**Hand-over note: tracked hydrodemolition robot**

I visited a contractor who strips worn concrete from bridge decks and retaining walls. His crews hold lances by hand, which is slow and hurts people. He wants a remote-controlled machine on tracks that sweeps a water jet over the concrete and leaves the reinforcement standing. We expect to sell 40 a year.

**The work**
- His own pump unit gives 200 l/min at 1,000 bar. Its hose ends in an M36 x 2 cone. Water parts must be rated for 1,500 bar.
- Reckon with 3,000 N of jet reaction.
- Decks, and walls from 0.5 to 3.4 m up, both ahead of and beside the machine.
- A strip at least 1.8 m wide from one standing place, reaching past the outside of either track.
- The jet must lean at least 40 degrees each way, to cut behind the bars.

**Getting there**
- At most 1,150 mm over the tracks, 2,850 mm long, 2,650 mm high and 2,600 kg, for his trailer. The cutting head may overhang the tracks, or come off.
- Ramps of 1 in 4.

**On site**
- Eight-hour shifts outdoors, in spray and concrete slurry. There is no mains supply; refuelling or recharging in the breaks is fine.
- Electrics to IP54.
- The operator stands 50 m away. One stop button must end movement, drive power and water together.

**Money and maker**
- Works cost of about €95,000 without the pump unit, and no more than €30,000 for tools in all.
- Our shop is a steel fabricator with some machining. It can't turn anything longer than 300 mm, and it doesn't lay up glass fibre.

**Design reasoning**

## What the jet does to a light machine

I plan for 2,300 kg, or 22.6 kN. The case that sets the stance is a side wall: 3,000 N pushes sideways at the top of the cut. My layout reaches 3.8 m, so I size for a tipping moment of 3.0 × 3.8 = 11.4 kN m, though the controller is to stop the water above the 3.4 m asked for. The other cases are a jet leaning upward at a wall, where part of the reaction adds to the head's weight, and a cut at the end of the strip, which twists the head.

## Choosing the layout

| Question | Taken | Rejected, and why |
|---|---|---|
| Stance | Tracks that slide out 300 mm a side | Fixed tracks at the 1,150 limit: 22.6 × 0.575 = 13.0 kN m. A 3 degree slope takes about 1.4, which leaves 1.14 times the 10.2 kN m at 3.4 m. I want 1.3 sideways |
| Raising the head | Upright tower with a rack | Jointed boom: on a 2 m arm, one degree of give moves the nozzle 35 mm |
| Power | Diesel and hydraulics | Battery: 5 kW on average for eight hours is 40 kWh, some 300 kg of cells |
| Covers | Vacuum-formed | Injection moulds for panels this size would use up the tool budget |

The tracks measure 1,040 mm closed and 1,640 open. Open, the weight holds 22.6 × 0.82 = 18.5 kN m.

Each track hangs on two 88.9 mm tubes with 9.53 mm walls. With the whole weight on one track's outer edge, each tube bends with 11.3 kN × 0.57 m = 6.4 kN m, about 150 MPa. The right and left tubes are staggered so that they pass each other.

## Carrying the head up and round

The tower is 340 mm square, with four 63.5 mm tubes as legs. The full 11.4 kN m puts about 20 kN into each leg, or 20 MPa. It is built in two bolted sections, and a further one would add 660 mm of lift. Its top stands at 2,385 mm. It stands on a sled with 250 mm of travel, and hinges forward for rigging.

Eight V rollers guide the carriage on the tower's corners. A load on one flank tilts a roller, so each has two taper roller bearings.

The head rotates, tilts, and shifts its beam by 800 mm. The lance trolley travels 2,000 mm along the beam. Two beam tubes, 150 mm apart, resist 3.0 kN × 1.62 m as a couple of 32 kN, about 23 MPa before local bending between the spacers.

## What each axis needs and gets

The carriage with its head is estimated at 700 kg.

| Axis | Needs | Drive gives |
|---|---|---|
| Tracks | 5.5 kN ramp + 2.3 rolling | 2 × 1,300 N m / 0.149 m = 17.4 kN |
| Spread | 11.3 × 0.8 = 9 kN | 26.9 kN |
| Sled | about 8 kN | 15.3 kN |
| Tower tilt | about 11 kN m | 16.2 kN m |
| Lift | 6.9 weight + 2.1 jet at 45 degrees = 9.0 kN | 600 N m / 0.055 m = 10.9 kN |
| Rotation | 3.6 kN m turning, about 9 holding | 6 and 38 kN m |
| Head tilt | about 2 kN m | 2.8 kN m |
| Side shift | 3.2 kN + friction, beam upright | 18.9 kN |
| Traverse | 2.1 jet at 45 degrees + 0.9 weight | 150 N m / 0.0375 m = 4.0 kN |
| Lance distance | 3.0 jet + friction in the gibs, about 4 kN | 5.8 kN |
| Jet lean | hose drag; the jet's line crosses the axis | 380 N m |
| Oscillation | about 2 N m at 6 Hz | 50 N m |

The pump delivers 45 l/min at 200 bar, which is 15 kW, from an 18.5 kW diesel.

## Keeping 1,500 bar inside a short lance

Our lathe stops at 300 mm, so the lance is two 296 mm tubes with a coupling. Their ends seal metal to metal on 60 degree cones, and weep holes vent the space behind. At the thread relief the tube is 27 mm outside and 12.7 inside. There 150 MPa gives √3 × 150 × 27² / (27² − 12.7²) = 334 MPa, against a yield of 700 in tempered 420 stainless.

A crank with 9 mm throw acts 100 mm above the lance's pivot, and so rocks it about 5 degrees each way.

## Materials that forty a year can pay for

| Pieces | Material | Process, and what it asks |
|---|---|---|
| Chassis, track frames, sled, tower, lugs | S355 | Laser-cut plate and sawn tube, welded; pivots bored in line afterwards |
| Deck, hood bulkheads, tanks, carriage shells | S235 | Laser and brake; one inside radius per thickness |
| Beam, shroud, trolley, cradle | 304 stainless | Laser, saw, brake; no paint for the spray to strip |
| Pins, crank, pinions, guide rollers | 42CrMo4 | Turned; pinions hobbed |
| Lift racks | C45 | Cut from square bar, teeth hardened |
| Trolley rails | Hardened shaft, chromed | Sawn and drilled; bolted on for renewal |
| Sled shoes; gibs and bushes | Acetal; phosphor bronze | Milled; milled or turned |
| Roof, doors, cowl, carriage cap | ASA | Vacuum-formed, then routed; drafted walls |
| Skirts and lips | EPDM | Laser-cut flat |

The welded deck won't be flat enough for a slideway. I bolt the slideway down over shims instead of machining the whole chassis.

I buy the rubber tracks, track rollers, idlers, travel motors, cylinders, slewing drive, engine, pump, valves, bearings and electronics.

## Hoses that follow twelve movements

Two spring masts on the carriage hold the bundles over the head, and each bundle has a loop for its travel. On the deck, fences keep the bundles off the sled's track. Hoses for the tilt and shift cylinders pass through the rotator's 120 mm bore. The water hose enters at the end of an arm on the beam.

No electrics go onto the tower or the head. A flow meter for each hydraulic axis counts its oil, and the controller finds zero by the rise in pressure at a stop. The rotator has no stop, and is zeroed with the beam set level.

## Building and servicing it

1. Weld the chassis, slide in the track units, and pin their cylinders.
2. Mount the engine, valves, hood frame and tanks.
3. Shim the slideway, then fit the sled and the tower's base.
4. Lower the carriage over the base, bring the pinion into mesh from the side, and bolt on the upper section.
5. Add the head, lance, hoses and covers.

Wear strips, rails, skirts and the shroud's wear plates unbolt; the shoes have no screws, and come out once the rail or claw that holds them is off.

## Checking against the brief

- **Decks:** met with the sled out; on the lift's lower stop the nozzle stands 25 mm above the ground.
- **Strip of 1.8 m:** met, 2,000 mm.
- **Past either track:** met with the tracks fully out, by 160 mm on the right and 1,000 on the left.
- **Walls, 0.5 to 3.4 m:** met ahead, about 0.3 to 3.4 m with the beam upright. Missed beside the machine from one standing place: the left side reaches about 1.2 to 3.4 m, as the hose arm then hangs down, and the right about 0.3 to 3.0. The machine must turn round for the rest. Does the contractor accept that second set-up at each side wall?
- **Lean of 40 degrees:** met at 45 over the middle 1,280 mm. Missed for an outward lean at the ends of the strip, where 15 degrees keeps the jet off the shroud. The strip must be cut in two passes, with the beam at each end of its shift: 1,280 + 800 = 2,080 mm at full lean. That stops 200 mm inside the open right track's edge, so the machine must turn round to cut beyond it. I have to ask the contractor about that too.
- **Size:** met. 1,040 mm over the tracks and 2,385 high; 2,550 long, or 2,800 with the sled out.
- **Mass:** met by estimate, 2,300 kg; to be weighed.
- **Ramp:** drive force met. Balance on the ramp is to be tested.
- **3,000 N reaction:** to be tested. Sideways I estimate 1.35 times the tipping moment at 3.8 m, tracks out, so the machine holds 1.35 × 11.4 = 15.4 kN m. The worst direction is a jet that leans down at a side wall, as its reaction also lifts: with the nozzle 1.81 m from the far track's edge, that leaves only 1.2. The controller must therefore stop the water above the 3.4 m asked for, a rule that isn't in the model yet. There the worst moment is 3.0 × √(3.4² + 1.81²) = 11.6 kN m, which leaves 1.33. That is too close to my 1.3 to rest on estimates: the weighed mass and its centre of gravity must show whether the machine needs ballast.
- **Water at 1,500 bar and the M36 x 2 cone:** met by rating for the bought nozzle, swivel and inlet. Not shown for our own tubes, coupling and nozzle nut: the 334 MPa leaves out tightening, the threads' notches and pressure cycles, which must be added to the sum before release. The joints are to be pressure-tested.
- **Shift without mains:** diesel, refuelled in the breaks; consumption is to be tested.
- **IP54:** to be tested.
- **Control from 50 m:** met by the radio's 300 m rating.
- **One stop:** a relay vents the oil, stops the engine and signals the water pump. Its timing is to be tested.
- **€95,000 and €30,000:** not costed; both totals are needed before release. Laser-cut weldments, the shimmed slideway and formed covers serve both.

**What I accept, and what stays open.** With its tracks closed, the machine could overturn with the head high and turned. The controller therefore frees the upper lift and the rotation only with both tracks out. It must also lock the tracks out until the tower is upright and the head low and turned back, which its rules don't include yet. The tower leans past 10 degrees only with the water off, sled and tracks out, and the carriage raised. Overturning stays an open hazard until these interlocks are complete and shown to reach the performance level they need under ISO 13849-1. Oil counts drift, so the traverse is zeroed at every step. The hood frame should sway at about 11 Hz, not far above the track links' 7.7; that needs testing too.

design.py (build123d, millimetres) builds the pieces and their assembly, and ends with product, the parts list, where each made piece names the folder of its shop programs. Its other words: bodies: what moves as one, the first standing still; joins: how the copies of a body hold; joints: a tree, each at 0 in the pose drawn; stops: copies that meet at the end of a range; loops: pins that close a linkage; couples: gears, screws, belts and cables; cables: drawn only; order: each copy with the way it comes from, and how far; show: about six seconds of the product at work; bends: pressed aside as the other moves; yearly: how many are made in a year; spec: the ratings, loads, sizes and flows of such a product; drives: what moves each axis; tools: tool points with their payload. Part 1 of 7:

FILE: design.py
"""Tracked hydrodemolition robot: a diesel-hydraulic carrier with a lattice tower, a rotating head and an oscillating water lance.

X points forward from the sprockets' axis, Y to the left, Z up. A side is -1 (right) or 1 (left).
"""
import functools
import math

from build123d import *


# ---------------------------------------------------------------- stock and standards
SHIM, T2, T3, T5, T6, T8, T10, T13, T16, T19, T25 = 1.52, 1.9, 3.04, 4.76, 6.35, 7.94, 9.53, 12.7, 15.88, 19.05, 25.4  # sheet and plate
BEND_R = {T2: 2.5, T3: 4, T5: 6.5, T6: 10, T8: 10}
TUBE, TUBE_WALL, TUBE_R = 63.5, 4.76, 9.5  # square tube of tower, beam and hose arm
CLEAR = {3: 3.4, 4: 4.5, 5: 5.5, 6: 6.6, 8: 9, 10: 11, 12: 13.5, 16: 17.5, 20: 22}
PITCH = {3: 0.5, 4: 0.7, 5: 0.8, 6: 1, 8: 1.25, 10: 1.5, 12: 1.75, 16: 2, 20: 2.5, 22: 1.5, 30: 2, 33: 2, 48: 2}
BEARINGS = {"3004": (20, 42, 16, 27), "6205": (25, 52, 15, 33.6), "6010": (50, 80, 16, 60), "LM11949": (19.05, 45.24, 15.49, 30)}  # bore, outside, width, inner ring
BEARING_LAND, RELIEF = {"3004": 36, "6205": 44, "6010": 72, "LM11949": 40}, 4
KEYWAYS = {10: (5, 3.3), 14: (5.5, 3.8)}  # DIN 6885, by the key's width: depth in the shaft and in the hub
WELD_NUT = {6: (11, 5, 8), 8: (14, 6.5, 10.5), 10: (17, 8, 12.5), 16: (24, 13, 18.8)}  # DIN 929: across flats, height, hole in the sheet
NIPPLE_THREAD, GREASE_WAY, TRIM_WEB, TRIM_LIP = 10, 3, 2, 3  # M6 grease nipples to DIN 71412 and rubber edge trim
SHAFT_FIT, SEAT_FIT, BUSH_FIT, PIN_PLAY = 0.01, 0.02, 0.07, 0.05
RING_PLAY = 0.02  # of a bearing's ring that stands still under its load; only the turning ring is pressed
SIDES = (-1, 1)
FORE, AFT, LEFT, RIGHT, UP, DOWN = (1, 0, 0), (-1, 0, 0), (0, 1, 0), (0, -1, 0), (0, 0, 1), (0, 0, -1)

# ---------------------------------------------------------------- pivots and cylinders
FORK, EYE_W, PIN_HEAD, PIN_GRIP, BIG_PIN_GRIP = 26, 25, 10, 51, 50.6  # a fork's gap, the eye in it, the pins' heads and plain lengths
SMALL_PIN_HEX, BIG_PIN_HEX, LANCE_HEX = 28.575, 38.1, 41.275  # hexagon bar
EAR_Y = (FORK + T13) / 2
SMALL_PIN, BIG_PIN, BUSH_D, EAR_R, LUG_REACH, LUG_R = 20, 30, 36, 40, 50, 26
SPREAD, SLIDE, SHIFT = 300, 250, 800  # strokes

# ---------------------------------------------------------------- tracks
TRACK_Y, TRACK_W, AXLE_Z, WHEELBASE = 405, 230, 175, 1548
LINKS, SPROCKET_TEETH, LINK_PITCH = 56, 13, 72  # rubber track 230 x 72 x 56
BELT_R, TREAD_R, GUIDE_H = 130, 157, 20
HUB_D, HUB_OUT, SPROCKET_PCD, MOTOR_D, MOTOR_PCD, DRIVE_BOLTS = 174, 98, 194, 150, 184, 6
FRAME_IN = 63  # half the gap between a track frame's plates
FRAME_OUT = FRAME_IN + T10
FRAME_X, FRAME_Z, FRAME_TOP_END = (190, 1580), (70, 278), 1400
ROLLER_XS, ROLLER_D, ROLLER_W, ROLLER_WAIST = (260, 600, 940, 1280), 110, 120, (64, 72)
ROLLER_Z = AXLE_Z - BELT_R + ROLLER_D / 2
ROLLER_AXLE, IDLER_AXLE, IDLER_HUB = (35, 60, 12, 24), (30, 76, 16, 28), (100, 88)  # journal, seal collar, the ends' thread and its depth; the hub across and long
IDLER_SLIDE, IDLER_SLOT, YOKE_PLAY = (80, 40), 95, 0.5  # the slide's length and height, how far its slot runs back, the yoke's play a side
YOKE_OUT = FRAME_IN - YOKE_PLAY
YOKE_IN, YOKE_H, SLIDE_BACK, PLUG_WELD = YOKE_OUT - T10, 90, 13, (22, 35)  # the weld's hole, and how far behind the axle
GUARD_R, GUARD_BEND, GUARD_DEPTH, GUARD_END, GUARD_TIP = 108, 100, 110, 335, 25  # the guard round each travel motor
TIE_REACH, TIE_R, TIE_HOLE, TIE_IN = 46, 28, 32, 78  # the tie-down lug behind each guard, and how far it stands from the frame
YOKE_X, TENSION_X, TENSION_Z = 1390, 1105, 185
COVER_X, COVER_Z, COVER_DEPTH, COVER_BOSS_XS, COVER_BOSS_THREAD = (190, 1520), (114, 290), 33, (240, 740, 1240), 16
COVER_MID = (sum(COVER_X) / 2, sum(COVER_Z) / 2)
COVER_NOTCH = (94, 14)  # the idler's bolt passes through the cover's front wall over the whole recoil
CROSS_XS = {-1: (400, 870), 1: (530, 1000)}  # the cross tubes of the two tracks pass each other
CROSS_Z, CROSS_D, CROSS_REACH, SPREAD_X = 215, 88.9, 322, {-1: 645, 1: 755}
SLEEVE_D, SLEEVE_L, SLEEVE_PAST, SLEEVE_BUSH_D, SLEEVE_BUSH_L = 114.3, 296, 12, 100, 50
SLEEVE_PLAY, SLEEVE_NIPPLE, WIPER_W, SPREAD_HOLE = 0.8, 80, 8, 96
SLEEVE_SEAT = SLEEVE_BUSH_L + WIPER_W

# ---------------------------------------------------------------- chassis
CHASSIS_Y, CHASSIS_X, BELLY_Z, DECK_Z = 200, (-75, 1500), 140, 500
CHASSIS_IN, DECK_UNDER = CHASSIS_Y - T10, DECK_Z - T8
CROSS_PLATE_XS, KEEL_TOP, OUTRIGGER_XS, OUTRIGGER_H, FENDER_ARM = (260, 1160), 370, (150, 550, 950, 1250), 115, 100
DECK_Y, SILL_Y, SILL_X, SILL_Z = 360, 482, (80, 690), 450
FENDER_X, FENDER_Z, FENDER_W, FENDER_SLOPE, FENDER_DROP = (720, 1290, 1570), 488, 145, 12, 72
TAIL_Z, NOSE_Z, TOW_SLOT_Z, BRACKET_Y, BRACKET_TOP, BRACKET_X = 290, 330, 450, 215, 645, -190
BRACKET_BACK, BRACKET_BOLTS = CHASSIS_X[0] - T16, [(y, z) for y in (-165, 165) for z in (335, 450)]
EYE_R, EYE_HOLE, EYE_FOOT, EYE_NECK_X, EYE_NOTCH = 35, 36, 585, -132, (17, 722)  # where the eye's edges enter the bar, and its notch in the cowl
WING, LIFT_EYE, WING_BOLT, WING_TAB, WING_CAP_W = (340, 520), (-245, 700), (305, 520), (50, 42), (109, 74)  # the cap's width at the rib and at the tip
HOSE_HOLE, TRAVEL_HOSE, CROSS_HOSE = 70, (70, 350), (110, 380)
ACCESS, ACCESS_LAP, SIDE_ACCESS, BELLY_ACCESS = (180, 130), 25, (680, 380), (700, 100)  # a hatch in each side and two in the belly reach the cylinders' fittings
ACCESS_SCREWS = [(x, y) for x in (-103, 103) for y in (-50, 50)] + [(0, -78), (0, 78)]
DRAIN_D, DRAINS, LIMBER = 50, [(x, y) for x in (320, 1260) for y in (-100, 100)], 30  # the cross plates' cut corners let each bay run to a drain
SLED_X, SLED_Y, SHOE_XS = (790, 1230), 255, (850, 1170)
SLED_RIB_XS, SLED_RIB_Y, SLED_RIB_H, SLED_WEB_H = (815, 1075), 218, 80, 60
STAND_FIXTURE = [(-100, -145), (55, -145)]  # holes that hold a cylinder stand for boring
SHOE_L, SHOE_D, SHOE_T, SHOE_SLOT, SHOE_R = 100, 40, 32.8, (16.4, 28), 6.5
RAIL_X, RAIL_Y, RAIL_W, RAIL_H, KEEPER_W, RAIL_BOLTS = (755, 1495), 262, 38.1, 31.75, 78, 5
RAIL_PITCH = (RAIL_X[1] - RAIL_X[0]) / RAIL_BOLTS
RAIL_HOLE, WEAR_STRIP_W, WIPER_T, WIPER_THREAD = 20, 88, 6, 14  # the rails are set to the sled in their wide holes
WEAR_STRIP_Z = DECK_Z + SHIM
RAIL_Z = WEAR_STRIP_Z + T5
KEEPER_Z = RAIL_Z + RAIL_H + SHIM
FENCE_X, FENCE_Y, FENCE_H, BUNDLE_CLAMP_X, BUNDLES = (905, 1470), 310, 120, 930, (75, 60)  # they keep the hose bundles off the sled's track
SLED_Z = RAIL_Z + SHOE_T / 2 + 0.05  # middle of the sled plate
SLED_TOP = SLED_Z + T16 / 2
SLIDE_PINS, SLIDE_Z = (450, 830), DECK_UNDER - LUG_REACH

# ---------------------------------------------------------------- hood
SKIN_T, HOOD_R, COWL_STEP, COVER_HOLE, HOOD_MID = 5, 30, 6, 7.5, (230, 0, 950)
TAIL_X, ROOF_Z, SIDE_Y = -256, 1366, 500
HOOD_FACETS = {  # three points on each facet of the right half
    "rear": [(TAIL_X, 0, 880), (TAIL_X, -350, 880), (TAIL_X, 0, 1280)],
    "rear lip": [(TAIL_X, 0, 1280), (TAIL_X, -350, 1280), (-250, 0, 1350)],
    "rear, lower": [(TAIL_X, 0, 880), (TAIL_X, -350, 880), (-186, 0, 645)],
    "corner": [(TAIL_X, -368, 880), (-100, -470, 850), (TAIL_X, -352, 1340)],
    "corner, lower": [(TAIL_X, -368, 880), (-100, -470, 850), (40, -482, 490)],
    "flank": [(-100, -470, 850), (120, -498, 850), (-100, -460, 1230)],
    "side": [(200, -SIDE_Y, 745), (700, -SIDE_Y, 700), (200, -488, 1250)],
    "side, lower": [(200, -SIDE_Y, 745), (700, -SIDE_Y, 700), (200, -SIDE_Y, 530)],
    "sill": [(200, -SIDE_Y, 530), (700, -SIDE_Y, 530), (200, -491, 490)],
    "shoulder": [(130, -488, 1254), (620, -488, 1222), (130, -385, 1346)],
    "shoulder, rear": [(-100, -460, 1240), (130, -488, 1254), (-200, -345, 1346)],
    "roof": [(0, 0, ROOF_Z), (300, 0, ROOF_Z), (0, -200, ROOF_Z)],
    "roof, side": [(0, -200, ROOF_Z), (300, -200, ROOF_Z), (0, -380, 1348)],
    "roof, front": [(300, 0, ROOF_Z), (300, -200, ROOF_Z), (560, 0, 1318)],
    "brow": [(585, -490, 1292), (672, -490, 1205), (595, -350, 1292)],
    "front": [(706, -490, 490), (672, -490, 1205), (716, -350, 490)],
}
ROOF_RIM, COWL_Z, COWL_END, DOOR_Z, DOOR_IN = 1292, (465, 1300), 70, (490, 1288), 375
DOOR_EDGE = [(-225, 1290), (-112, 1232, 30), (-72, 845, 30), (55, 488)]  # where the door ends on the cowl
WINDOW = [(152, 1222), (215, 820), (616, 778), (625, 1190)]
WINDOW_TOP = [(585, 1246), (144, 1272)]  # the opening runs on over the door's shoulder, and the grille's blank lip closes it there
GRILLE_BARS, GRILLE_LAP, GRILLE_LIP_X, GRILLE_LIP, GRILLE_FOOT = 9, 14, (134, 616), 42, 700
DUCT, DUCT_SCREWS = [(148, 1232), (200, 712), (628, 712), (628, 1200)], [(x, z) for x in (270, 570) for z in (731, 1183)]  # the cooler's air duct, as x and z
DUCT_SEAL_T, DUCT_SEAL_W, DUCT_SQUEEZE = 12, 20, 3
RECESS_Y, RECESS_Z, NICHE_Y, NICHE_Z, NICHE_X, NICHE_STOP_Z = 328, 1040, 62, (790, 970), -195, 900
COWL_SCREWS = [(y, 1014) for y in (-280, -110, 110, 280)]
LATCH_XS, LATCH_Z, LATCH_SLOT, LATCH_SCREW, CAM_IN = (165, 640), 605, (24, 80), 49, 42
HINGE_Y, HINGE_ZS, HINGE_OUT, HINGE_SCREW = 366, (620, 1080), 8, (36, 18)
DOOR_SWING, HINGE_HEEL, HINGE_STOP = 80, (211, 250), (45, 70)  # the door leaf's heel meets the frame leaf's stop; each from angle to angle
WALL_X, WALL_Y, FOOT_YS = 5, 410, (-330, -60, 60, 330)  # rear bulkhead
FRONT_Y, FRONT_FOOT_X, FRONT_END = 357, 736, 750  # front bulkhead
HOSE_SLOT, HOSE_SLOT_Y, HOSE_SLOT_ZS, HARNESS_HOLE, HARNESS_AT = (170, 100), 200, (590, 640), 44, (292, 1003)
TOP_RAIL, TOP_RAIL_WALL, TOP_RAIL_R, TOP_RAIL_Y, TOP_RAIL_Z, BOW_X = 38.1, 3, 6, 325, 1165, 270
HOOD_GUSSET, HOOD_GUSSET_ZS = (15, 45, 130), (515, 850)  # its depth at foot, knee and rail; the heights of foot and knee
BEARER_X, BEARER_Y, BEARER_Z = (-110, 296), 185, ROOF_Z - SKIN_T
ROOF_SCREWS = [(-80, -150), (-80, 150), (240, -150)]
ROOF_SEAMS, SEAM_W, SEAM_DEPTH = [((-215, 0), (-110, 0)), ((-110, -190), (-110, 190))], 3.175, 1.5  # routed into one skin
INTAKE, EXHAUST, RAIN_POST_XS, RAIN_POST = (85, 110), (215, 110), (150, 280), 100
INTAKE_HOLE, EXHAUST_HOLE, TAILPIPE_HOLE = 64, 92, 72
TAILPIPE_D, SHIELD_D, SHIELD_WALL, SHIELD_L = 54, 76.2, 2, 140  # the tailpipe over its lagging, and the tube that screens roof and intake from it
RAIN_X, RAIN_W, RAIN_H = (30, 430), 110, 58

# ---------------------------------------------------------------- power pack and controls
ENGINE = (420, -80, 700)  # the crankshaft runs across the machine
ENGINE_FEET, MOUNT_H, FLYWHEEL_Y, FAN = [(x, y) for x in (-175, 175) for y in (-140, 140)], 50, 280, (-255, 200)
SAE5_D, SAE5_PCD, SAE5_PILOT, SAE_B_PILOT, SAE_B_HOLES = 356, 333.4, 314.3, 101.6, 146  # SAE 5 flywheel housing, SAE B pump flange
PILOT_PLAY, BELL_VENT_PCD = 0.05, 230
HEAD_TOP, SILENCER_BOLTS = 400, [(-60, 150), (-60, 70)]
RADIATOR_Y, RADIATOR_BOLTS, RADIATOR_HALF, RADIATOR_Z = -410, (-215, 215), (195, 34), (660, 1196)
CORE_HALF, CORE_Z, FAN_RING, FAN_SHROUD = 180, (745, 1170), 356, 20
BATTERY, BATTERY_SIZE, BATTERY_BOLT, BATTERY_ROD = (590, 337), (129, 197, 202), 76, 232  # JIS B20
BATTERY_POST = (35, 75, 17, 18)  # from the middle in x and y, across, high
BATTERY_TOP = DECK_Z + T3 + BATTERY_SIZE[2]
ISOLATOR_KNOB, ISOLATOR_OUTLET = 24, 56  # behind the minus post
VALVE_X, VALVE_YS, VALVE_BOLT, VALVE_H, DUMP, DUMP_BOLT = 120, (-230, 230), 170, 95, (255, 370), 70
SECTION_YS, METER_H, METER_SCREW, PORT_X, PORT_H = range(-126, 127, 42), 35, 105, 25, 4
PORT_Z = DECK_Z + VALVE_H + METER_H + PORT_H
TANK, TANK_Z, TANK_BOLTS = (620, 300, 147), 810, [(y, z) for y in (-332, 332) for z in (-120, 120)]
FILLER_Y, TANK_BOSS_Y, OUTLET_Z, UPPER_BOSS_Z = -240, 200, -110, 70
OIL_TANK, OIL_TANK_Z, OIL_TANK_BOLTS = (680, 250, 165), 855, [(y, z) for y in (-365, 365) for z in (-100, 100)]
OIL_OUTLET_Z, CASE_DRAIN_Y, BAFFLE_Y, BAFFLE_H, DIP_PIPE = -85, 70, -60, 150, (31.75, 3, 180)  # the pipe: across, wall, long
STANDOFF = (10, 25.4, 20)  # thread, across, high: air passes between the warm oil tank and the bulkhead
TANK_BOSS, OUTLET_BOSS = (22, 38.1, 14), (33, 47.625, 18)  # thread, across, high; the pump draws 45 l/min through the outlet at 1.5 m/s
NECK_D, NECK_BORE, NECK_THREAD, NECK_FOOT, NECK_H = 50.8, 38.1, 48, 12, 36
CABINET, CABINET_SIZE, POST_L, GASKET_T, GASKET_SQUEEZE, TAPE_T = (108, 1164), (424, 236), 150, 6, 2, 3
CABINET_POSTS = [(CABINET[0] + y, CABINET[1] + z) for y in (-192, 192) for z in (-98, 98)]
PANEL_X = WALL_X - POST_L - T2
DISPLAY, DISPLAY_CUT, DISPLAY_SCREWS = (87, 1167), (200, 124), [(y, z) for y in (-110, 110) for z in (-70, 70)]
KEYPAD, KEYPAD_SIZE, KEYPAD_SCREW, KEYPAD_PLUG = (DISPLAY[0], 1066), (220, 28, 14), 95, 14
PANEL_STOP, PANEL_KEY, PUMP_SOCKET = (262, 1140), (262, 1212), (-303, 1085)
BOARD, BOARD_AT, BOARD_LIFT = (160, 100), [(20, 1212), (196, 1212)], 10
BOARD_SUPPLY, BOARD_BUS, BOARD_COILS = (-68, -26), (-68, 24), [(-24, -36), (36, -36)]  # the plugs
BOARD_HOLES = [(x, y) for x in (-75, 75) for y in (-45, 45)]
BOXES = {  # place on the rear bulkhead, then width, height, depth
    "Controller": ((195, 1104), (130, 80, 45)), "Safety relay": ((62, 1104), (44, 80, 90)),
    "Fuse box": ((-25, 1104), (44, 80, 55)), "Radio receiver": ((-225, 1130), (100, 130, 50))}
ENGINE_BOXES = {"Engine relay box": ((215, 1212), (70, 70, 55)), "Inclinometer": ((100, 1015), (50, 40, 25))}  # on its engine side
BOX_EAR, GLANDS, CLEANER_Z, CLEANER_BOLTS = 9, [(y, z) for y in (-84, 298) for z in (1094, 1126)] + [(-140, 1075)], 1225, (-150, -270)

# ---------------------------------------------------------------- tower
TOWER_X, TOWER_HALF, TOWER_FOOT, TOWER_JOINT, TOWER_TOP = 1000, 170, 640, 1725, 2385
POST_AT, LATTICE_AT = TOWER_HALF - TUBE / 2, TOWER_HALF - 3
BASE_L, SECTION_L = TOWER_JOINT - TOWER_FOOT - 2 * T19, TOWER_TOP - TOWER_JOINT - 2 * T19
BASE_Z, SECTION_Z = TOWER_FOOT + T19, TOWER_JOINT + T19
BASE_BAYS, SECTION_BAYS, BRACE_W = (1650, 220, 4), (2280, 240, 2), 38  # top, height, number
TOWER_BOLTS, TOWER_DOWELS = [(x, y) for x in (-78, 78) for y in (-78, 78)], [(-125, 70), (125, -70)]
TOWER_HINGE, TOWER_CYLINDER = (1138, 585), ((968, 710), (975, 1618))
LIFT_MODULE, LIFT_TEETH, LIFT_RACK, LIFT_RACK_X, LIFT_RACK_THREAD = 5, 22, 31.75, 84, 16
LIFT_PITCH, BASE_TEETH, SECTION_TEETH = math.pi * LIFT_MODULE, 45, 42
LIFT_RACK_HOLES = {count: [LIFT_PITCH * (tooth + 0.5) for tooth in teeth]  # a dowel and four bolts, each under a tooth
                   for count, teeth in ((BASE_TEETH, (22, 4, 16, 28, 40)), (SECTION_TEETH, (21, 4, 15, 26, 37)))}
LIFT_PITCH_Y = LATTICE_AT + LIFT_RACK - LIFT_MODULE
LIFT_RANGE, STOP_BLOCK, STOP_BOLT = (-165, 950), (76.2, 31.75, 50.8), 22
TILT_STAND = 600  # the carriage stands here while the tower is laid over

# ---------------------------------------------------------------- lift carriage and rotator
BOX_X, BOX_Y, BOX_CORNER, BOX_Z, BOX_WINDOW = 262, 330, 115, (890, 1340), 180
CAP_Z, CAP_R, CAP_T, CAP_POSTS = (1290, 1460, 1494), 20, 4, [(x, y) for x in (-110, 110) for y in (-228, 228)]
CAP_FOOT_YS, CAP_FOOT_ZS, CAP_FOOT_X, CAP_FOOT_THREAD = (-170, -100, 100), (1356, 1400), -246, 13
V_ROLLER_D, V_ROLLER_W, V_APEX, V_FLOOR, V_AXLE_L, V_REACH = 88, 40, 26, 4, 50, 50
ECCENTRIC, ROLLER_RING = 1.5, (20.1, 27, 5.9)
FITTED_HOLE, FITTED_L, FITTED_THREAD = 13, 90, 22  # the rollers' bolts are DIN 609 M12 x 90, in reamed holes
V_RADIUS = TOWER_HALF * math.sqrt(2) + V_APEX + 0.1
CORNERS = (45, 135, 225, 315)
LIFT_PINION = (TOWER_X + LIFT_RACK_X, -LIFT_PITCH_Y - LIFT_MODULE * LIFT_TEETH / 2, TOWER_JOINT - 32 * LIFT_PITCH)
LIFT_FACE_X, LIFT_PILOT, LIFT_SHAFT, LIFT_BOLTS = 1043, 80, 45, [(y, z) for y in (-48, 48) for z in (-56, 56)]
BOX_MID, HATCH_WINDOW, HATCH_BOLTS = sum(BOX_Z) / 2, (230, 380), [(x, z) for x in (-127, 127) for z in (-150, 0, 150)]
MAST_SHELF_Z, MASTS, MAST_BASE = 1275, [((1205, -352), 0, 34, (-25, 0)), ((1284, -273), 95, 75, (0, 90))], 165  # place, heading, bow, and how its eye is turned
MAST_D, MAST_WIRE, MAST_COILS, MAST_L, MAST_EYE, EYE_WIRE = 60, 14, 38, 720, 124, 12  # 61 N m/rad: 150 N of hose bow it by 37 degrees
MAST_SOCKET, MAST_STEM = 70, (40, 70)  # the stem across and long
MANIFOLD, MANIFOLD_SIZE, MANIFOLD_SCREWS = (1080, 1210), (70, 82, 130), (-45, 45)
ROTOR_Z, NECK_Y, MOUNT_X, SLEW_T, SLEW_RING = 1030, 185, 1335, 80, 20
SLEW_PCD, SLEW_BOLTS, ROTOR_PCD, ROTOR_BOLTS, ROTOR_R, HOSE_BORE = 300, 12, 200, 8, 240, 120
SLEW_X = MOUNT_X + T19
ROTOR_X = SLEW_X + SLEW_T + SLEW_RING
ROTOR_FACE = ROTOR_X + T19
TILT_PIN, TILT_Y, TILT_CYLINDER = (1600, 1180), 150, ((1535, 700), (1665, 1090))
ROTOR_EAR_FIXTURE, TILT_CHEEK_FIXTURE = [(15, -70), (110, -105)], [(65, -60), (85, -300)]  # holes that hold them for boring
ROTOR_RIB, ROTOR_RIB_H, ROTOR_RIB_TAPERS = ((42, 690), (110, 1005)), 70, (130, 90)  # its ends as y and z

# ---------------------------------------------------------------- beam and shroud
BEAM_X, BEAM_Z, BEAM_Y, BEAM_TUBE_Z, ROUND_RAIL, ROUND_RAIL_Z = 1805, 910, (-330, 2010), 75, 38.1, 95
BEAM_L, BEAM_MID, BEAM_FRONT = BEAM_Y[1] - BEAM_Y[0], sum(BEAM_Y) / 2, BEAM_X + TUBE / 2
SPACER_YS, GUIDE_BAR_W, GUIDE_BAR_L, GUIDE_BAR_OUT = (60, 565, 1075, 1580), 76.2, 1420, 40
GUIDE_BAR_X, GUIDE_EDGE = BEAM_X - TUBE / 2 - T16 / 2, BEAM_TUBE_Z + TUBE / 2 + GUIDE_BAR_OUT
CLAW, CLAW_Y, CLAW_BOLTS, CLAW_BOLT_Z = (57.15, 130, 69.85), 205, (-36, -12, 12, 36), 55
CLAW_POCKET, CLAW_SLOT = (SHOE_T + 0.2, SHOE_L + 0.4), (20, SHOE_SLOT[1] + 3)
CLAW_Z = GUIDE_EDGE - SHOE_SLOT[1] + 0.35
GUIDE_FACE, GUIDE_Y, GUIDE_Z = GUIDE_BAR_X - CLAW[0] / 2, 270, (715, 1170)
GUIDE_BACK = GUIDE_FACE - T19
SHIFT_X, SHIFT_Z, SHIFT_PINS = GUIDE_FACE + LUG_REACH, 1137, (70, BEAM_Y[1] - LUG_REACH)
FEED_MODULE, FEED_TEETH, FEED_RACK, FEED_RACK_TEETH, FEED_RACK_Z = 3, 25, 25.4, 222, 977  # the rack hangs with its teeth down, so that grit falls out
FEED_RACK_L, FEED_RACK_BOLTS = math.pi * FEED_MODULE * FEED_RACK_TEETH, range(-980, 981, 280)
FEED_BOLT_IN, FEED_Y = 8, 5 * math.pi * FEED_MODULE  # the pinion stands to the left of the trolley's middle
FEED_BOLT_Z = FEED_RACK_Z - FEED_BOLT_IN
FEED_Z = FEED_RACK_Z - FEED_RACK + FEED_MODULE - FEED_MODULE * FEED_TEETH / 2
RAIL_SCREW_YS, RAIL_SINK, LEDGE_W, CSK_HEAD = range(-1080, 1081, 270), 2.5, 25.4, 17.92  # ISO 10642 M8
ROUND_RAIL_X = BEAM_FRONT + ROUND_RAIL / 2
BUFFER_Z, BUFFER_L = 925, 20
TROLLEY_NOSE, TROLLEY_NOSE_H = 40, 40  # it meets the left buffer, and keeps the leaning oscillator motor off the beam's end and the shroud's arm
TRAVERSE_MID = BEAM_MID - TROLLEY_NOSE / 2
BEAM_GUSSET_X, BEAM_GUSSET = 1796, 88
SHROUD_EAR, SHROUD_EAR_R, SHROUD_BOLT = (1940, 745), 76, (1850, 680)
SHROUD_X, SHROUD_Z, SHROUD_FLARE, SHROUD_SLOT = (1882, 2200), (265, 420), 22, (2050, 2150)
SHROUD_L = BEAM_L + 2 * (T16 + T10)
SKIRT_T, SKIRT_H, STRIP_W, STRIP_Z, SKIRT_SCREWS, END_SCREW_XS = 6, 135, 30, 15, 6, (1915, 2050, 2185)
LIP_T, LIP_IN, LIP_SLIT = 4, 3, 2  # the rubber lips that close the lance's slot
WEAR_PLATE_X, WEAR_PLATE_Z = (1890, 2210), (190, 300)  # inside each end, before the rubber; it stays as far off the work as the nozzle
ARM, ARM_L, ARM_BOLTS, RESTRAINT = (1832, 905), 740, [(x, z) for x in (-32, 32) for z in (-52, 52)], (64, 58)
ARM_CLAMPS, CLAMP_FOOT, WATER_HOSE = (260, 470), 20, 36  # the water hose runs along the front of the arm
INLET_X, INLET_HOLE, INLET_BOLT, INLET_FLANGE = 90, 37, 40, 8

# ---------------------------------------------------------------- lance unit
TROLLEY_Y, TROLLEY_HALF, TROLLEY_ROLLER_Y = TRAVERSE_MID - 74 * math.pi * FEED_MODULE, 130, 85
TROLLEY_X = ROUND_RAIL_X + V_AXLE_L / 2
TROLLEY_FACE, TROLLEY_ROLLER_Z = TROLLEY_X + T13, ROUND_RAIL_Z + ROUND_RAIL / math.sqrt(2) + V_APEX + 0.1
BRIDGE_R, BRIDGE_POST_Z = 22, TROLLEY_ROLLER_Z + 5  # behind each pair of rollers a bridge, on a post between them, carries their bolts' far ends
SAE_A_PILOT, SAE_A_HOLES, FEED_SHAFT, FEED_HUB = 82.55, 106.4, 32, (50, 23)  # SAE A flange of the orbital motor; the pinion's hub across and long
LANCE_X, PIVOT_Z, CRADLE_X = 2100, 650, 1942
GIB, GIB_Z, GIB_SLOT, GIB_SCREW_Y, GIB_SCREW_ZS = (34.925, 31.75), (440, 800), (14.7, 14), 121, (-160, -55, 55, 160)  # out and across; the slot's width and depth
GIB_MID, GIB_IN, TROLLEY_NOTCH = sum(GIB_Z) / 2, TROLLEY_HALF - GIB[1], 64
CARRIER_X, CARRIER_HALF, CARRIER_Z = TROLLEY_FACE + (GIB[0] - T16) / 2, GIB_IN + GIB_SLOT[1] - 0.25, (PIVOT_Z - 62, GIB_Z[1] - 10)
TONGUE_T, TONGUE_W = GIB_SLOT[0] - 0.2, 15  # the carrier's running edges are milled, as the plate's own thickness strays too far
DISTANCE, DISTANCE_X, DISTANCE_Y, DISTANCE_ZS = 150, 1953, -61, (1155, 865)  # the stroke that keeps the nozzle's distance, and its cylinder's pins
ANGLE_BOLTS, CRADLE_BOLTS = [(y, z) for y in (-46, 46) for z in (-46, 46)], [(y, z) for y in (-20, 20) for z in (-20, 20)]
CRANK, THROW, WOBBLE_BOLT, CRANK_L, CRANK_PIN_AT, CRANK_JOURNAL_L = (LANCE_X - 95, PIVOT_Z + 100), 9, 38, 70, 23, 18
CRANK_D, CRANK_BORE, CRANK_PIN_D, LINK_R, LINK_PIN_X = 44, (16, 29), 6, 29, -10
PILOT_L, PILOT_DEEP, TRUNNION_THREAD, TRUNNION_COLLAR = 6, 7, 18, 1  # each trunnion stands in a bored pilot, and its thread only clamps
HOLDER, HOLDER_BORE, HOLDER_Z, HOLDER_STEP = (57.15, 82.55), 32, (-50, 125), (8.5, 25)
CHEEK_OUT = HOLDER[1] / 2 + ROLLER_RING[2] + BEARINGS["3004"][2]  # the outside of the cradle's cheeks, of the link, and of their bearings
SADDLE_T, SADDLE_W, SADDLE_Z, CLAMP_BOLTS, CLAMP_THREAD = 19.05, 69.85, (27, 97), [(y, z) for y in (-25, 25) for z in (42, 82)], 20
LANCE_D, LANCE_BORE, LANCE_L, LANCE_THREAD, LANCE_THREAD_L, LANCE_Z = 31.75, 12.7, 296, 30, 25, 225
NOZZLE_L, NOZZLE_NECK, NOZZLE_Z, WEEP_D, WEEP_AT = 20, 16, 190, 3, 5  # a weep hole vents the room behind each cone
CONE_TIP, CONE_L, SEAT_DEPTH, SOCKET_DEPTH, SOCKET_THREAD = 15, 10, 3, 32, 25.5  # the lance's ends seal on 60 degree cones, metal to metal

CYLINDERS = {  # bore, rod, stroke, length between pins when closed, pin; ISO 3320 bores and rods
    "Spread": (50, 28, SPREAD, CHASSIS_IN + TRACK_Y - FRAME_OUT - 2 * LUG_REACH, SMALL_PIN),
    "Slide": (40, 25, SLIDE, SLIDE_PINS[1] - SLIDE_PINS[0], SMALL_PIN),
    "Tower": (100, 45, 300, math.dist(*TOWER_CYLINDER) - 2, BIG_PIN),
    "Tilt": (63, 36, 160, math.dist(*TILT_CYLINDER) - 2, BIG_PIN),
    "Shift": (50, 36, SHIFT, SHIFT_PINS[1] - SHIFT_PINS[0] - SHIFT, SMALL_PIN),
    "Distance": (25, 16, DISTANCE, DISTANCE_ZS[0] - DISTANCE_ZS[1], SMALL_PIN)}

SCREWS = {  # standard, thread, length
    "Sprocket screw": ("ISO4762", 10, 35), "Travel motor bolt": ("ISO4017", 12, 25), "Track roller bolt": ("ISO4017", 12, 30),
    "Idler bolt": ("ISO4017", 16, 45), "Tensioner bolt": ("ISO4017", 12, 30), "Track cover screw": ("ISO7380", 8, 16),
    "Chassis hatch screw": ("ISO7380", 8, 16), "Keeper bolt": ("ISO4017", 16, 80), "Wiper screw": ("ISO7380", 6, 20), "Bracket bolt": ("ISO4017", 16, 30), "Tower bolt": ("ISO4017", 20, 40),
    "Lift rack bolt": ("ISO4017", 10, 20), "Stop bolt": ("ISO4017", 10, 25),
    "Lift drive bolt": ("ISO4017", 10, 25), "Hatch bolt": ("ISO4017", 8, 25), "Pinion bolt": ("ISO4017", 8, 20), "Cap screw": ("ISO7380", 8, 16),
    "Mast bolt": ("ISO4017", 16, 35), "Slew screw": ("ISO4762", 16, 100), "Rotor bolt": ("ISO4017", 16, 40),
    "Claw screw": ("ISO4762", 12, 70), "Rail screw": ("ISO10642", 8, 45), "Feed rack screw": ("ISO4762", 6, 35), "Feed motor screw": ("ISO4762", 12, 25),
    "Gib screw": ("ISO4762", 8, 45), "Angle drive bolt": ("ISO4017", 10, 30), "Cradle bolt": ("ISO4017", 10, 25), "Oscillator screw": ("ISO4762", 8, 25),
    "Lance clamp bolt": ("ISO4017", 10, 35), "Ear bolt": ("ISO4017", 16, 35),
    "Shroud bolt": ("ISO4017", 12, 25), "Skirt screw": ("ISO7380", 6, 30), "Lip screw": ("ISO7380", 6, 20), "Hose arm bolt": ("ISO4017", 10, 25), "Inlet bolt": ("ISO4017", 8, 20),
    "Engine bolt": ("ISO4017", 10, 25), "Bell plate bolt": ("ISO4017", 10, 25), "Pump screw": ("ISO4762", 12, 25),
    "Coupling screw": ("ISO4762", 8, 25), "Silencer bolt": ("ISO4017", 8, 20), "Deck bolt": ("ISO4017", 8, 20), "Frame bolt": ("ISO4017", 8, 16),
    "Manifold screw": ("ISO4762", 8, 90), "Restraint bolt": ("ISO4017", 16, 20), "Tank bolt": ("ISO4017", 10, 20), "Meter screw": ("ISO4762", 8, 50), "Cleaner bolt": ("ISO4017", 8, 16),
    "Box screw": ("ISO4762", 5, 10), "Board screw": ("ISO7045", 3, 6), "Display screw": ("ISO4762", 5, 10),
    "Cabinet screw": ("ISO7380", 8, 16), "Hood screw": ("ISO7380", 6, 16), "Door screw": ("ISO7380", 6, 12), "Rain hood screw": ("ISO7380", 8, 16),
    "Hinge screw": ("ISO7380", 6, 12), "Duct screw": ("ISO7380", 6, 12), "Latch screw": ("ISO7380", 4, 16)}


# ================================================================ sketching and placing
def outline(*corners, mode=Mode.ADD):
    """A polygon in the open sketch. A third number rounds that corner, or chamfers it if it is negative."""
    points, edges = [Vector(c[0], c[1]) for c in corners], []
    ends = []
    for k, corner in enumerate(corners):
        here, size = points[k], corner[2] if len(corner) > 2 else 0
        back, on = (points[k - 1] - here).normalized(), (points[(k + 1) % len(points)] - here).normalized()
        half = math.acos(max(-1, min(1, back.dot(on)))) / 2
        leg = size / math.tan(half) if size > 0 else -size
        ends.append((here + back * leg, here + on * leg))
        if size > 0:
            edges.append(Edge.make_three_point_arc(ends[k][0], here + (back + on).normalized() * (size / math.sin(half) - size), ends[k][1]))
        elif size < 0:
            edges.append(Edge.make_line(*ends[k]))
    edges += [Edge.make_line(ends[k - 1][1], ends[k][0]) for k in range(len(ends)) if (ends[k - 1][1] - ends[k][0]).length > 1e-6]
    add(Face(Wire(edges)), mode=mode)


def span(xs, ys, radius=0, mode=Mode.ADD):
    """A rectangle between two pairs of coordinates."""
    outline((xs[0], ys[0], radius), (xs[1], ys[0], radius), (xs[1], ys[1], radius), (xs[0], ys[1], radius), mode=mode)


def lobe(points, centre, radius):
    """A polygon, counter-clockwise, that is closed by two tangents and an arc about centre."""
    c = Vector(*centre)

    def tangent(point, way):
        ray = Vector(*point) - c
        return math.atan2(ray.Y, ray.X) + way * math.acos(radius / ray.length)

    start, end = tangent(points[-1], 1), tangent(points[0], -1)
    rim = [c + Vector(math.cos(a), math.sin(a)) * radius for a in (start, start + (end - start) % math.tau / 2, end)]
    run = [rim[2], *(Vector(*p) for p in points), rim[0]]
    add(Face(Wire([*(Edge.make_line(a, b) for a, b in zip(run, run[1:])), Edge.make_three_point_arc(*rim)])))


def holes(d, points):
    with Locations(*points):
        Circle(d / 2, mode=Mode.SUBTRACT)


def ring_of(pcd, count, start=0):
    return [(pcd / 2 * math.cos(a), pcd / 2 * math.sin(a)) for a in (math.radians(start + 360 * k / count) for k in range(count))]


def spaced(first, last, count):
    return [first + (last - first) * k / (count - 1) for k in range(count)]


def mirrored(corners):
    """The corners of a half outline, and their images across the sketch's vertical axis."""
    return [*corners, *((-c[0], *c[1:]) for c in reversed(corners))]


def both_ends(corners):
    """The corners of half a turned profile, and their images at the other end."""
    return [*corners, *((c[0], -c[1], *c[2:]) for c in reversed(corners))]


def folded(points, t):
    """The section of a folded sheet: its metal lies to the left of the points."""
    p, near, far = [Vector(*q) for q in points], [], []
    ways = [(b - a).normalized() for a, b in zip(p, p[1:])]
    for k, here in enumerate(p):
        before, after = ways[max(k - 1, 0)], ways[min(k, len(ways) - 1)]
        turn, mean = before.cross(after).Z, (before + after) / (1 + before.dot(after))
        radii = (0, 0) if abs(turn) < 1e-6 else (BEND_R[t] + t, BEND_R[t]) if turn > 0 else (BEND_R[t], BEND_R[t] + t)
        near.append((here.X, here.Y, radii[0]))
        far.append((here.X - mean.Y * t, here.Y + mean.X * t, radii[1]))
    outline(*near, *reversed(far))


def pan(length, width, depth, t):
    """A tray on z = 0 with four walls folded up."""
    # The gaps at its corners are welded shut; no weld bead is drawn
    root = BEND_R[t] + t
    with BuildPart() as tray:
        for plane, across, along in ((Plane.XZ, length, width), (Plane.YZ, width, length)):
            with BuildSketch(plane):
                folded([(-across / 2, depth), (-across / 2, 0), (across / 2, 0), (across / 2, depth)], t)
            extrude(amount=along / 2 - root - 1, both=True)
            with BuildSketch(plane):
                for side in SIDES:
                    span((side * across / 2, side * (across / 2 - t)), (root + 1, depth))
            extrude(amount=along / 2 - t - 0.3, both=True)
    return tray.part


def at(point, z=UP, x=None):
    """The place that puts a piece's origin on point and its z along a direction."""
    return Plane(Vector(point), z_dir=Vector(z), x_dir=None if x is None else Vector(x)).location


def block(xs, ys, zs, radius=0, mode=Mode.ADD):
    """A block between three pairs of coordinates, added to the open part."""
    solid = Solid.make_box(*(abs(b - a) for a, b in (xs, ys, zs)), Plane((min(xs), min(ys), min(zs))))
    add(solid.fillet(radius, solid.edges()) if radius else solid, mode=mode)


def boss(d, start, way, length, mode=Mode.ADD):
    """A round boss, or a bore, from a point along a direction."""
    add(Solid.make_cylinder(d / 2, length, Plane(Vector(start), z_dir=Vector(way))), mode=mode)


def bore(d, start, way, depth):
    boss(d, start, way, depth, Mode.SUBTRACT)


def drilled(d, start, way, depth):
    """A blind hole that ends in the drill's point."""
    bore(d, start, way, depth)
    add(Solid.make_cone(d / 2, 0, 0.3 * d, Plane(Vector(start) + Vector(way) * depth, z_dir=Vector(way))), mode=Mode.SUBTRACT)


def tapped(d, start, way, depth):
    """A blind thread, with its core hole two pitches deeper."""
    drilled(round(d - PITCH[d] + 0.01, 1), start, way, depth + 2 * PITCH[d])
    bore(d, start, way, depth)


def square_tube(size=TUBE, wall=TUBE_WALL, radius=TUBE_R):
    RectangleRounded(size, size, radius)
    RectangleRounded(size - 2 * wall, size - 2 * wall, radius - wall, mode=Mode.SUBTRACT)


def hexagon(across_flats):
    RegularPolygon(across_flats / 2, 6, major_radius=False)


def side_way(side):
    return (0, side, 0)


# ================================================================ standard parts
HEX = {4: (7, 2.8), 6: (10, 4), 8: (13, 5.3), 10: (16, 6.4), 12: (18, 7.5), 16: (24, 10), 20: (30, 12.5)}  # across flats, head
CAP_HEAD = {5: (8.5, 4), 6: (10, 5), 8: (13, 6), 10: (16, 8), 12: (18, 10), 16: (24, 14)}  # head, key
ROUND_HEAD = {3: (5.6, 2.4, 2), 4: (7.6, 2.2, 2.5), 6: (10.5, 3.3, 4), 8: (14, 4.4, 5)}  # head, height, key
COVER_WASHER = {4: (4.3, 12, 1), 6: (6.4, 18, 1.6), 8: (8.4, 24, 2)}  # ISO 7093: hole, outside, thickness
LOCK_NUT = {4: (3.2, 5), 6: (5.2, 7), 8: (6.8, 9.2), 10: (8.4, 11.4), 12: (10.8, 14.4), 16: (14.8, 19.6), 20: (18, 24)}  # hexagon, whole height


@functools.cache
def make_screw(standard, d, length):
    with BuildPart() as piece:
        if standard == "ISO4017":
            with BuildSketch():
                hexagon(HEX[d][0])
            extrude(amount=HEX[d][1])
        elif standard == "ISO10642":
            add(Solid.make_cone(1.12 * d, d / 2, 0.62 * d, Plane((0, 0, 0), z_dir=DOWN)))
            with BuildSketch():
                hexagon(ROUND_HEAD[d][2])
            extrude(amount=-0.4 * d, mode=Mode.SUBTRACT)
        else:
            head, high, key = (CAP_HEAD[d][0], d, CAP_HEAD[d][1]) if standard == "ISO4762" else ROUND_HEAD[d]
            with BuildSketch(Plane.XZ):
                outline((0, 0), (head / 2, 0), (head / 2, high, -0.1 * d if standard == "ISO4762" else -0.55 * high), (0, high))
            revolve(axis=Axis.Z)
            with BuildSketch(Plane.XY.offset(high)):
                hexagon(key)
            extrude(amount=-high / 2, mode=Mode.SUBTRACT)
        boss(d, (0, 0, 0), DOWN, length)
    return piece.part


def screw(name):
    return make_screw(*SCREWS[name])


@functools.cache
def make_fitted_bolt():
    plain = make_screw("ISO4017", 12, FITTED_L)
    with BuildPart() as bolt:
        add(plain)
        boss(FITTED_HOLE - SHAFT_FIT, (0, 0, 0), DOWN, FITTED_L - FITTED_THREAD)
    return bolt.part


@functools.cache
def make_nut(d):
    with BuildPart() as nut:
        with BuildSketch():
            hexagon(HEX[d][0])
        extrude(amount=LOCK_NUT[d][0])
        boss(0.9 * HEX[d][0], (0, 0, 0), UP, LOCK_NUT[d][1])
        bore(d, (0, 0, 0), UP, LOCK_NUT[d][1])
    return nut.part


@functools.cache
def make_weld_nut(d):
    """It stands on z = 0, with its pilot in the sheet's hole."""
    flats, high, hole = WELD_NUT[d]
    with BuildPart() as nut:
        with BuildSketch():
            hexagon(flats)
        extrude(amount=high)
        boss(hole - 0.1, (0, 0, 0), DOWN, 0.8)
        bore(d, (0, 0, high), DOWN, high + 1)
    return nut.part


@functools.cache
def make_grease_nipple():
    with BuildPart() as nipple:
        with BuildSketch():
            hexagon(7)
        extrude(amount=3)
        with BuildSketch(Plane.XZ):
            outline((0, -NIPPLE_THREAD), (3, -NIPPLE_THREAD), (3, 3), (2.4, 6), (3.25, 8), (2.2, 10.5), (0, 10.5))
        revolve(axis=Axis.Z)
    return nipple.part


def hose_way(long, wide, grown=0):
    """A hole for hoses, round or slotted along x."""
    return SlotOverall(long + 2 * grown, wide + 2 * grown) if long > wide else Circle(wide / 2 + grown)


@functools.cache
def make_edge_trim(long, wide, t):
    """A rubber channel round a hole in a sheet that lies from z = 0 to t."""
    with BuildPart() as trim:
        for low, high, grown in ((-TRIM_WEB, 0, TRIM_LIP), (0, t, 0), (t, t + TRIM_WEB, TRIM_LIP)):
            with BuildSketch(Plane.XY.offset(low)):
                hose_way(long, wide, grown)
            extrude(amount=high - low)
        with BuildSketch():
            hose_way(long, wide, -TRIM_WEB)
        extrude(amount=t + TRIM_WEB, both=True, mode=Mode.SUBTRACT)
    return trim.part


@functools.cache
def make_ring(inside, outside, high):
    """A washer, or a bearing or one of its rings."""
    with BuildPart() as ring:
        with BuildSketch():
            Circle(outside / 2)
            Circle(inside / 2, mode=Mode.SUBTRACT)
        extrude(amount=high)
    return ring.part


def cover_washer(d):
    return make_ring(*COVER_WASHER[d])


def on_washer(d):
    return Pos(0, 0, COVER_WASHER[d][2])


def bearing(size, ring=None):
    inside, outside, width, inner = BEARINGS[size]
    return make_ring(*{None: (inside, outside), "inner": (inside, inner), "outer": (inner + 0.6, outside)}[ring], width)


@functools.cache
def make_double_row(ring):
    """A ring of a 3004 bearing."""
    inside, outside, width, inner = BEARINGS["3004"]
    rim, play = (inside / 2, 0) if ring == "inner" else (outside / 2, 0.1)
    land, ridge, flank = inner / 2 + 3 * play, inner / 2 + 3 + 3 * play, width / 4 - play
    with BuildPart() as piece:
        with BuildSketch(Plane.XZ):
            outline((rim, 0), (land, 0), (land, flank), (ridge, flank), (ridge, width - flank), (land, width - flank), (land, width), (rim, width))
        revolve(axis=Axis.Z)
    return piece.part


@functools.cache
def make_dowel(d, length):
    with BuildPart() as dowel:
        with BuildSketch(Plane.XZ):
            outline((0, 0), (d / 2, 0, -d / 12), (d / 2, length, -d / 12), (0, length))
        revolve(axis=Axis.Z)
    return dowel.part


@functools.cache
def make_key(width, high, length):
    """A DIN 6885 A parallel key, along Z, standing on y = 0."""
    with BuildPart() as key:
        with BuildSketch(Plane.XZ):
            SlotOverall(length, width, rotation=90)
        extrude(amount=-high)
    return key.part


@functools.cache
def make_spacer(d, length, stud):
    """A hexagonal spacer with a stud below and a thread in its top."""
    with BuildPart() as spacer:
        with BuildSketch():
            hexagon({3: 5.5, 8: 13}[d])
        extrude(amount=length)
        boss(d, (0, 0, 0), DOWN, stud)
        bore(d, (0, 0, length), DOWN, 2.4 * d)
    return spacer.part


@functools.cache
def make_thin_nut():
    """The M22 x 1.5 nut behind a panel switch."""
    with BuildPart() as nut:
        with BuildSketch():
            hexagon(27)
            Circle(11, mode=Mode.SUBTRACT)
        extrude(amount=6)
    return nut.part


# ================================================================ cylinders and pivots
PISTON, GLAND = 25, 30


def chamber_start(pin):
    return 1.5 * pin + 8


@functools.cache
def make_barrel(name):
    """A double-acting cylinder's barrel along Z, with its load-holding valve; the base pin lies along Y."""
    bore_d, rod, stroke, closed, pin = CYLINDERS[name]
    start, outside = chamber_start(pin), bore_d + 10
    end = start + PISTON + stroke + GLAND
    with BuildPart() as barrel:
        with BuildSketch(Plane.XZ):
            lobe([(pin, start - 5), (-pin, start - 5)], (0, 0), 1.05 * pin)
            holes(pin, [(0, 0)])
        extrude(amount=EYE_W / 2, both=True)
        with BuildSketch(Plane.XZ):
            outline((0, start - 5), (outside / 2, start - 5, -2), (outside / 2, end, -2), (0, end))
        revolve(axis=Axis.Z)
        block((bore_d / 2, outside / 2 + 12), (-12, 12), (start + 30, start + 80))
        boss(18, (bore_d / 2, 0, end - GLAND - 10), FORE, 15)
        if name == "Spread":
            boss(14, (0, bore_d / 2, start + 15), LEFT, 18)  # the position sensor's plug
        bore(bore_d, (0, 0, start), UP, PISTON + stroke)
        bore(rod + 0.1, (0, 0, end), DOWN, GLAND)
    return barrel.part


@functools.cache
def make_rod(name):
    """Piston, rod and eye; the eye's pin lies along Y at the origin."""
    bore_d, rod, stroke, closed, pin = CYLINDERS[name]
    with BuildPart() as piston:
        with BuildSketch(Plane.XZ):
            Circle(1.05 * pin)
        extrude(amount=EYE_W / 2, both=True)
        boss(EYE_W - 1, (0, 0, 0), DOWN, 2 * pin)
        boss(rod, (0, 0, -chamber_start(pin) + 2), DOWN, closed - 2 * chamber_start(pin))
        boss(bore_d - 0.1, (0, 0, chamber_start(pin) - closed), UP, PISTON)
        bore(pin, (0, -EYE_W, 0), LEFT, 2 * EYE_W)
    return piston.part


def shoulder_pin(d, grip, thread, thread_l, flats, relieved=True):
    """A pin from hexagon bar: head above z = 0, plain shank and thread below. Without a relief, the thread runs out under the washer."""
    core = thread / 2 - 0.75 * PITCH[thread]
    neck = [(core, -grip), (core, -grip - RELIEF), (thread / 2, -grip - RELIEF)] if relieved else [(thread / 2, -grip)]
    with BuildPart() as pin:
        with BuildSketch():
            hexagon(flats)
        extrude(amount=PIN_HEAD)
        with BuildSketch(Plane.XZ):
            outline((0, 0), (d / 2, 0), (d / 2, -grip, -0.8), *neck, (thread / 2, -grip - thread_l, -1.5), (0, -grip - thread_l))
        revolve(axis=Axis.Z)
    return pin.part


@functools.cache
def make_cylinder_pin():
    return shoulder_pin(SMALL_PIN - PIN_PLAY, PIN_GRIP, 16, 24, SMALL_PIN_HEX)

PIN_MIDDLE = T13 + FORK / 2


@functools.cache
def make_pivot_pin():
    """Grease goes from a nipple in its head to the middle of the eye."""
    plain = shoulder_pin(BIG_PIN - PIN_PLAY, BIG_PIN_GRIP, 20, 33, BIG_PIN_HEX, False)
    with BuildPart() as pin:
        add(plain)
        drilled(5, (0, 0, PIN_HEAD), DOWN, PIN_HEAD + PIN_MIDDLE + GREASE_WAY)
        bore(6, (0, 0, PIN_HEAD), DOWN, NIPPLE_THREAD + 2)
        bore(GREASE_WAY, (0, 0, -PIN_MIDDLE), FORE, BIG_PIN)
    return pin.part


@functools.cache
def make_pivot_bush():
    with BuildPart() as bush:
        with BuildSketch(Plane.XZ):
            outline(*both_ends([(BIG_PIN / 2 + 0.04, EYE_W / 2, -0.5), (BUSH_D / 2 + BUSH_FIT / 2, EYE_W / 2, -0.8)]))
        revolve(axis=Axis.Z)
    return bush.part


def lug(reach, base, radius, hole, t, fixture=()):
    """A lug about its pin, which lies along Z; its foot is reach away toward -Y."""
    with BuildPart() as piece:
        with BuildSketch():
            lobe([(base[0], -reach), (base[1], -reach)], (0, 0), radius)
            holes(hole, [(0, 0)])
            for point in fixture:
                holes(CLEAR[6], [point])
        extrude(amount=t / 2, both=True)
    return piece.part


@functools.cache
def make_cylinder_lug():
    return lug(LUG_REACH, (-32, 32), LUG_R, SMALL_PIN, T13)


@functools.cache
def make_slide_lug():
    """Its long foot leads the slide cylinder's thrust into the deck."""
    return lug(LUG_REACH, (-170, 32), LUG_R, SMALL_PIN, T13)


def on_pin(point, axis, foot):
    """The place of a lug with its pin on point, along axis, and its foot toward foot."""
    return at(point, axis, Vector(axis).cross(Vector(foot)))


def fork(point, axis, foot):
    """The places of a fork's two lugs."""
    return [on_pin(Vector(point) + Vector(axis) * (side * EAR_Y), axis, foot) for side in SIDES]


def pin_head(point, axis):
    return at(Vector(point) + Vector(axis) * PIN_MIDDLE, axis)


def pin_end(point, axis, washer=0):
    return at(Vector(point) + Vector(axis) * (-PIN_MIDDLE - washer), -Vector(axis))


# ================================================================ tracks
def round_the_track(s):
    """The place on the belt at s links from under the sprocket: x runs along it, z points out, from the axle line."""
    radius = SPROCKET_TEETH * LINK_PITCH / math.tau
    run, bend = s * LINK_PITCH, math.pi * radius
    if run < WHEELBASE:
        return Pos(run, 0, 0) * Rot(0, 180, 0)
    if run < WHEELBASE + bend:
        return Pos(WHEELBASE, 0, 0) * Rot(0, 180 - math.degrees((run - WHEELBASE) / radius), 0)
    if run < 2 * WHEELBASE + bend:
        return Pos(2 * WHEELBASE + bend - run, 0, 0)
    return Rot(0, -math.degrees((run - 2 * WHEELBASE - bend) / radius), 0)


@functools.cache
def make_rubber_track():
    """The belt with its staggered tread bars, its guide horns and the windows for the sprocket's teeth."""
    with BuildPart() as horn:
        with BuildSketch(Plane.XZ):
            outline((-18, BELT_R + 4), (-9, BELT_R - GUIDE_H + 1), (9, BELT_R - GUIDE_H + 1), (18, BELT_R + 4))
        extrude(amount=9, both=True)
    with BuildPart() as bar:
        with BuildSketch(Plane.YZ):
            outline((16, TREAD_R - 5), (TRACK_W / 2 - 1, TREAD_R - 5), (TRACK_W / 2 - 7, AXLE_Z), (20, AXLE_Z))
        extrude(amount=19, both=True)
    with BuildPart() as belt:
        with BuildSketch(Plane.XZ):
            with Locations((WHEELBASE / 2, 0)):
                SlotCenterToCenter(WHEELBASE, 2 * TREAD_R)
                SlotCenterToCenter(WHEELBASE, 2 * BELT_R, mode=Mode.SUBTRACT)
        extrude(amount=TRACK_W / 2, both=True)
        add([round_the_track(k + 0.5) * Pos(0, side * 24, 0) * horn.part.solid() for k in range(LINKS) for side in SIDES]
            + [round_the_track(k + 0.25 + 0.25 * side) * Rot(0, 0, 90 - 90 * side) * bar.part.solid() for k in range(LINKS) for side in SIDES])
        add([round_the_track(k) * Solid.make_box(38, 22, 40, Plane((-19, -11, BELT_R - 8))) for k in range(LINKS)], mode=Mode.SUBTRACT)
    return belt.part


@functools.cache
def make_travel_motor():
    """The fixed half of the travel drive; Z points outward from the track's middle."""
    with BuildPart() as motor:
        with BuildSketch(Plane.XZ):
            outline((0, -185), (MOTOR_D / 2 - 8, -185, -10), (MOTOR_D / 2 - 8, -140), (MOTOR_D / 2, -135), (MOTOR_D / 2, -FRAME_IN), (105, -FRAME_IN),
                    (105, -FRAME_IN + 20), (80, -FRAME_IN + 24), (80, -28), (50, -28), (50, 40), (0, 40))
        revolve(axis=Axis.Z)
        for x, y in ring_of(MOTOR_PCD, DRIVE_BOLTS):
            bore(12, (x, y, -FRAME_IN), UP, 18)
    return motor.part


@functools.cache
def make_travel_hub():
    with BuildPart() as hub:
        with BuildSketch(Plane.XZ):
            outline((50.05, -27.8), (107, -27.8), (107, -T19 / 2), (HUB_D / 2, -T19 / 2), (HUB_D / 2, HUB_OUT, -4), (72, HUB_OUT), (72, HUB_OUT - 4),
                    (66, HUB_OUT - 4), (64, HUB_OUT), (0, HUB_OUT), (0, 40.2), (50.05, 40.2))
        revolve(axis=Axis.Z)
        for x, y in ring_of(SPROCKET_PCD, DRIVE_BOLTS):
            bore(10, (x, y, -T19 / 2), DOWN, 19)
        for x, y in ring_of(84, 2, 60):
            bore(14, (x, y, HUB_OUT), DOWN, 3)  # oil plugs
    return hub.part
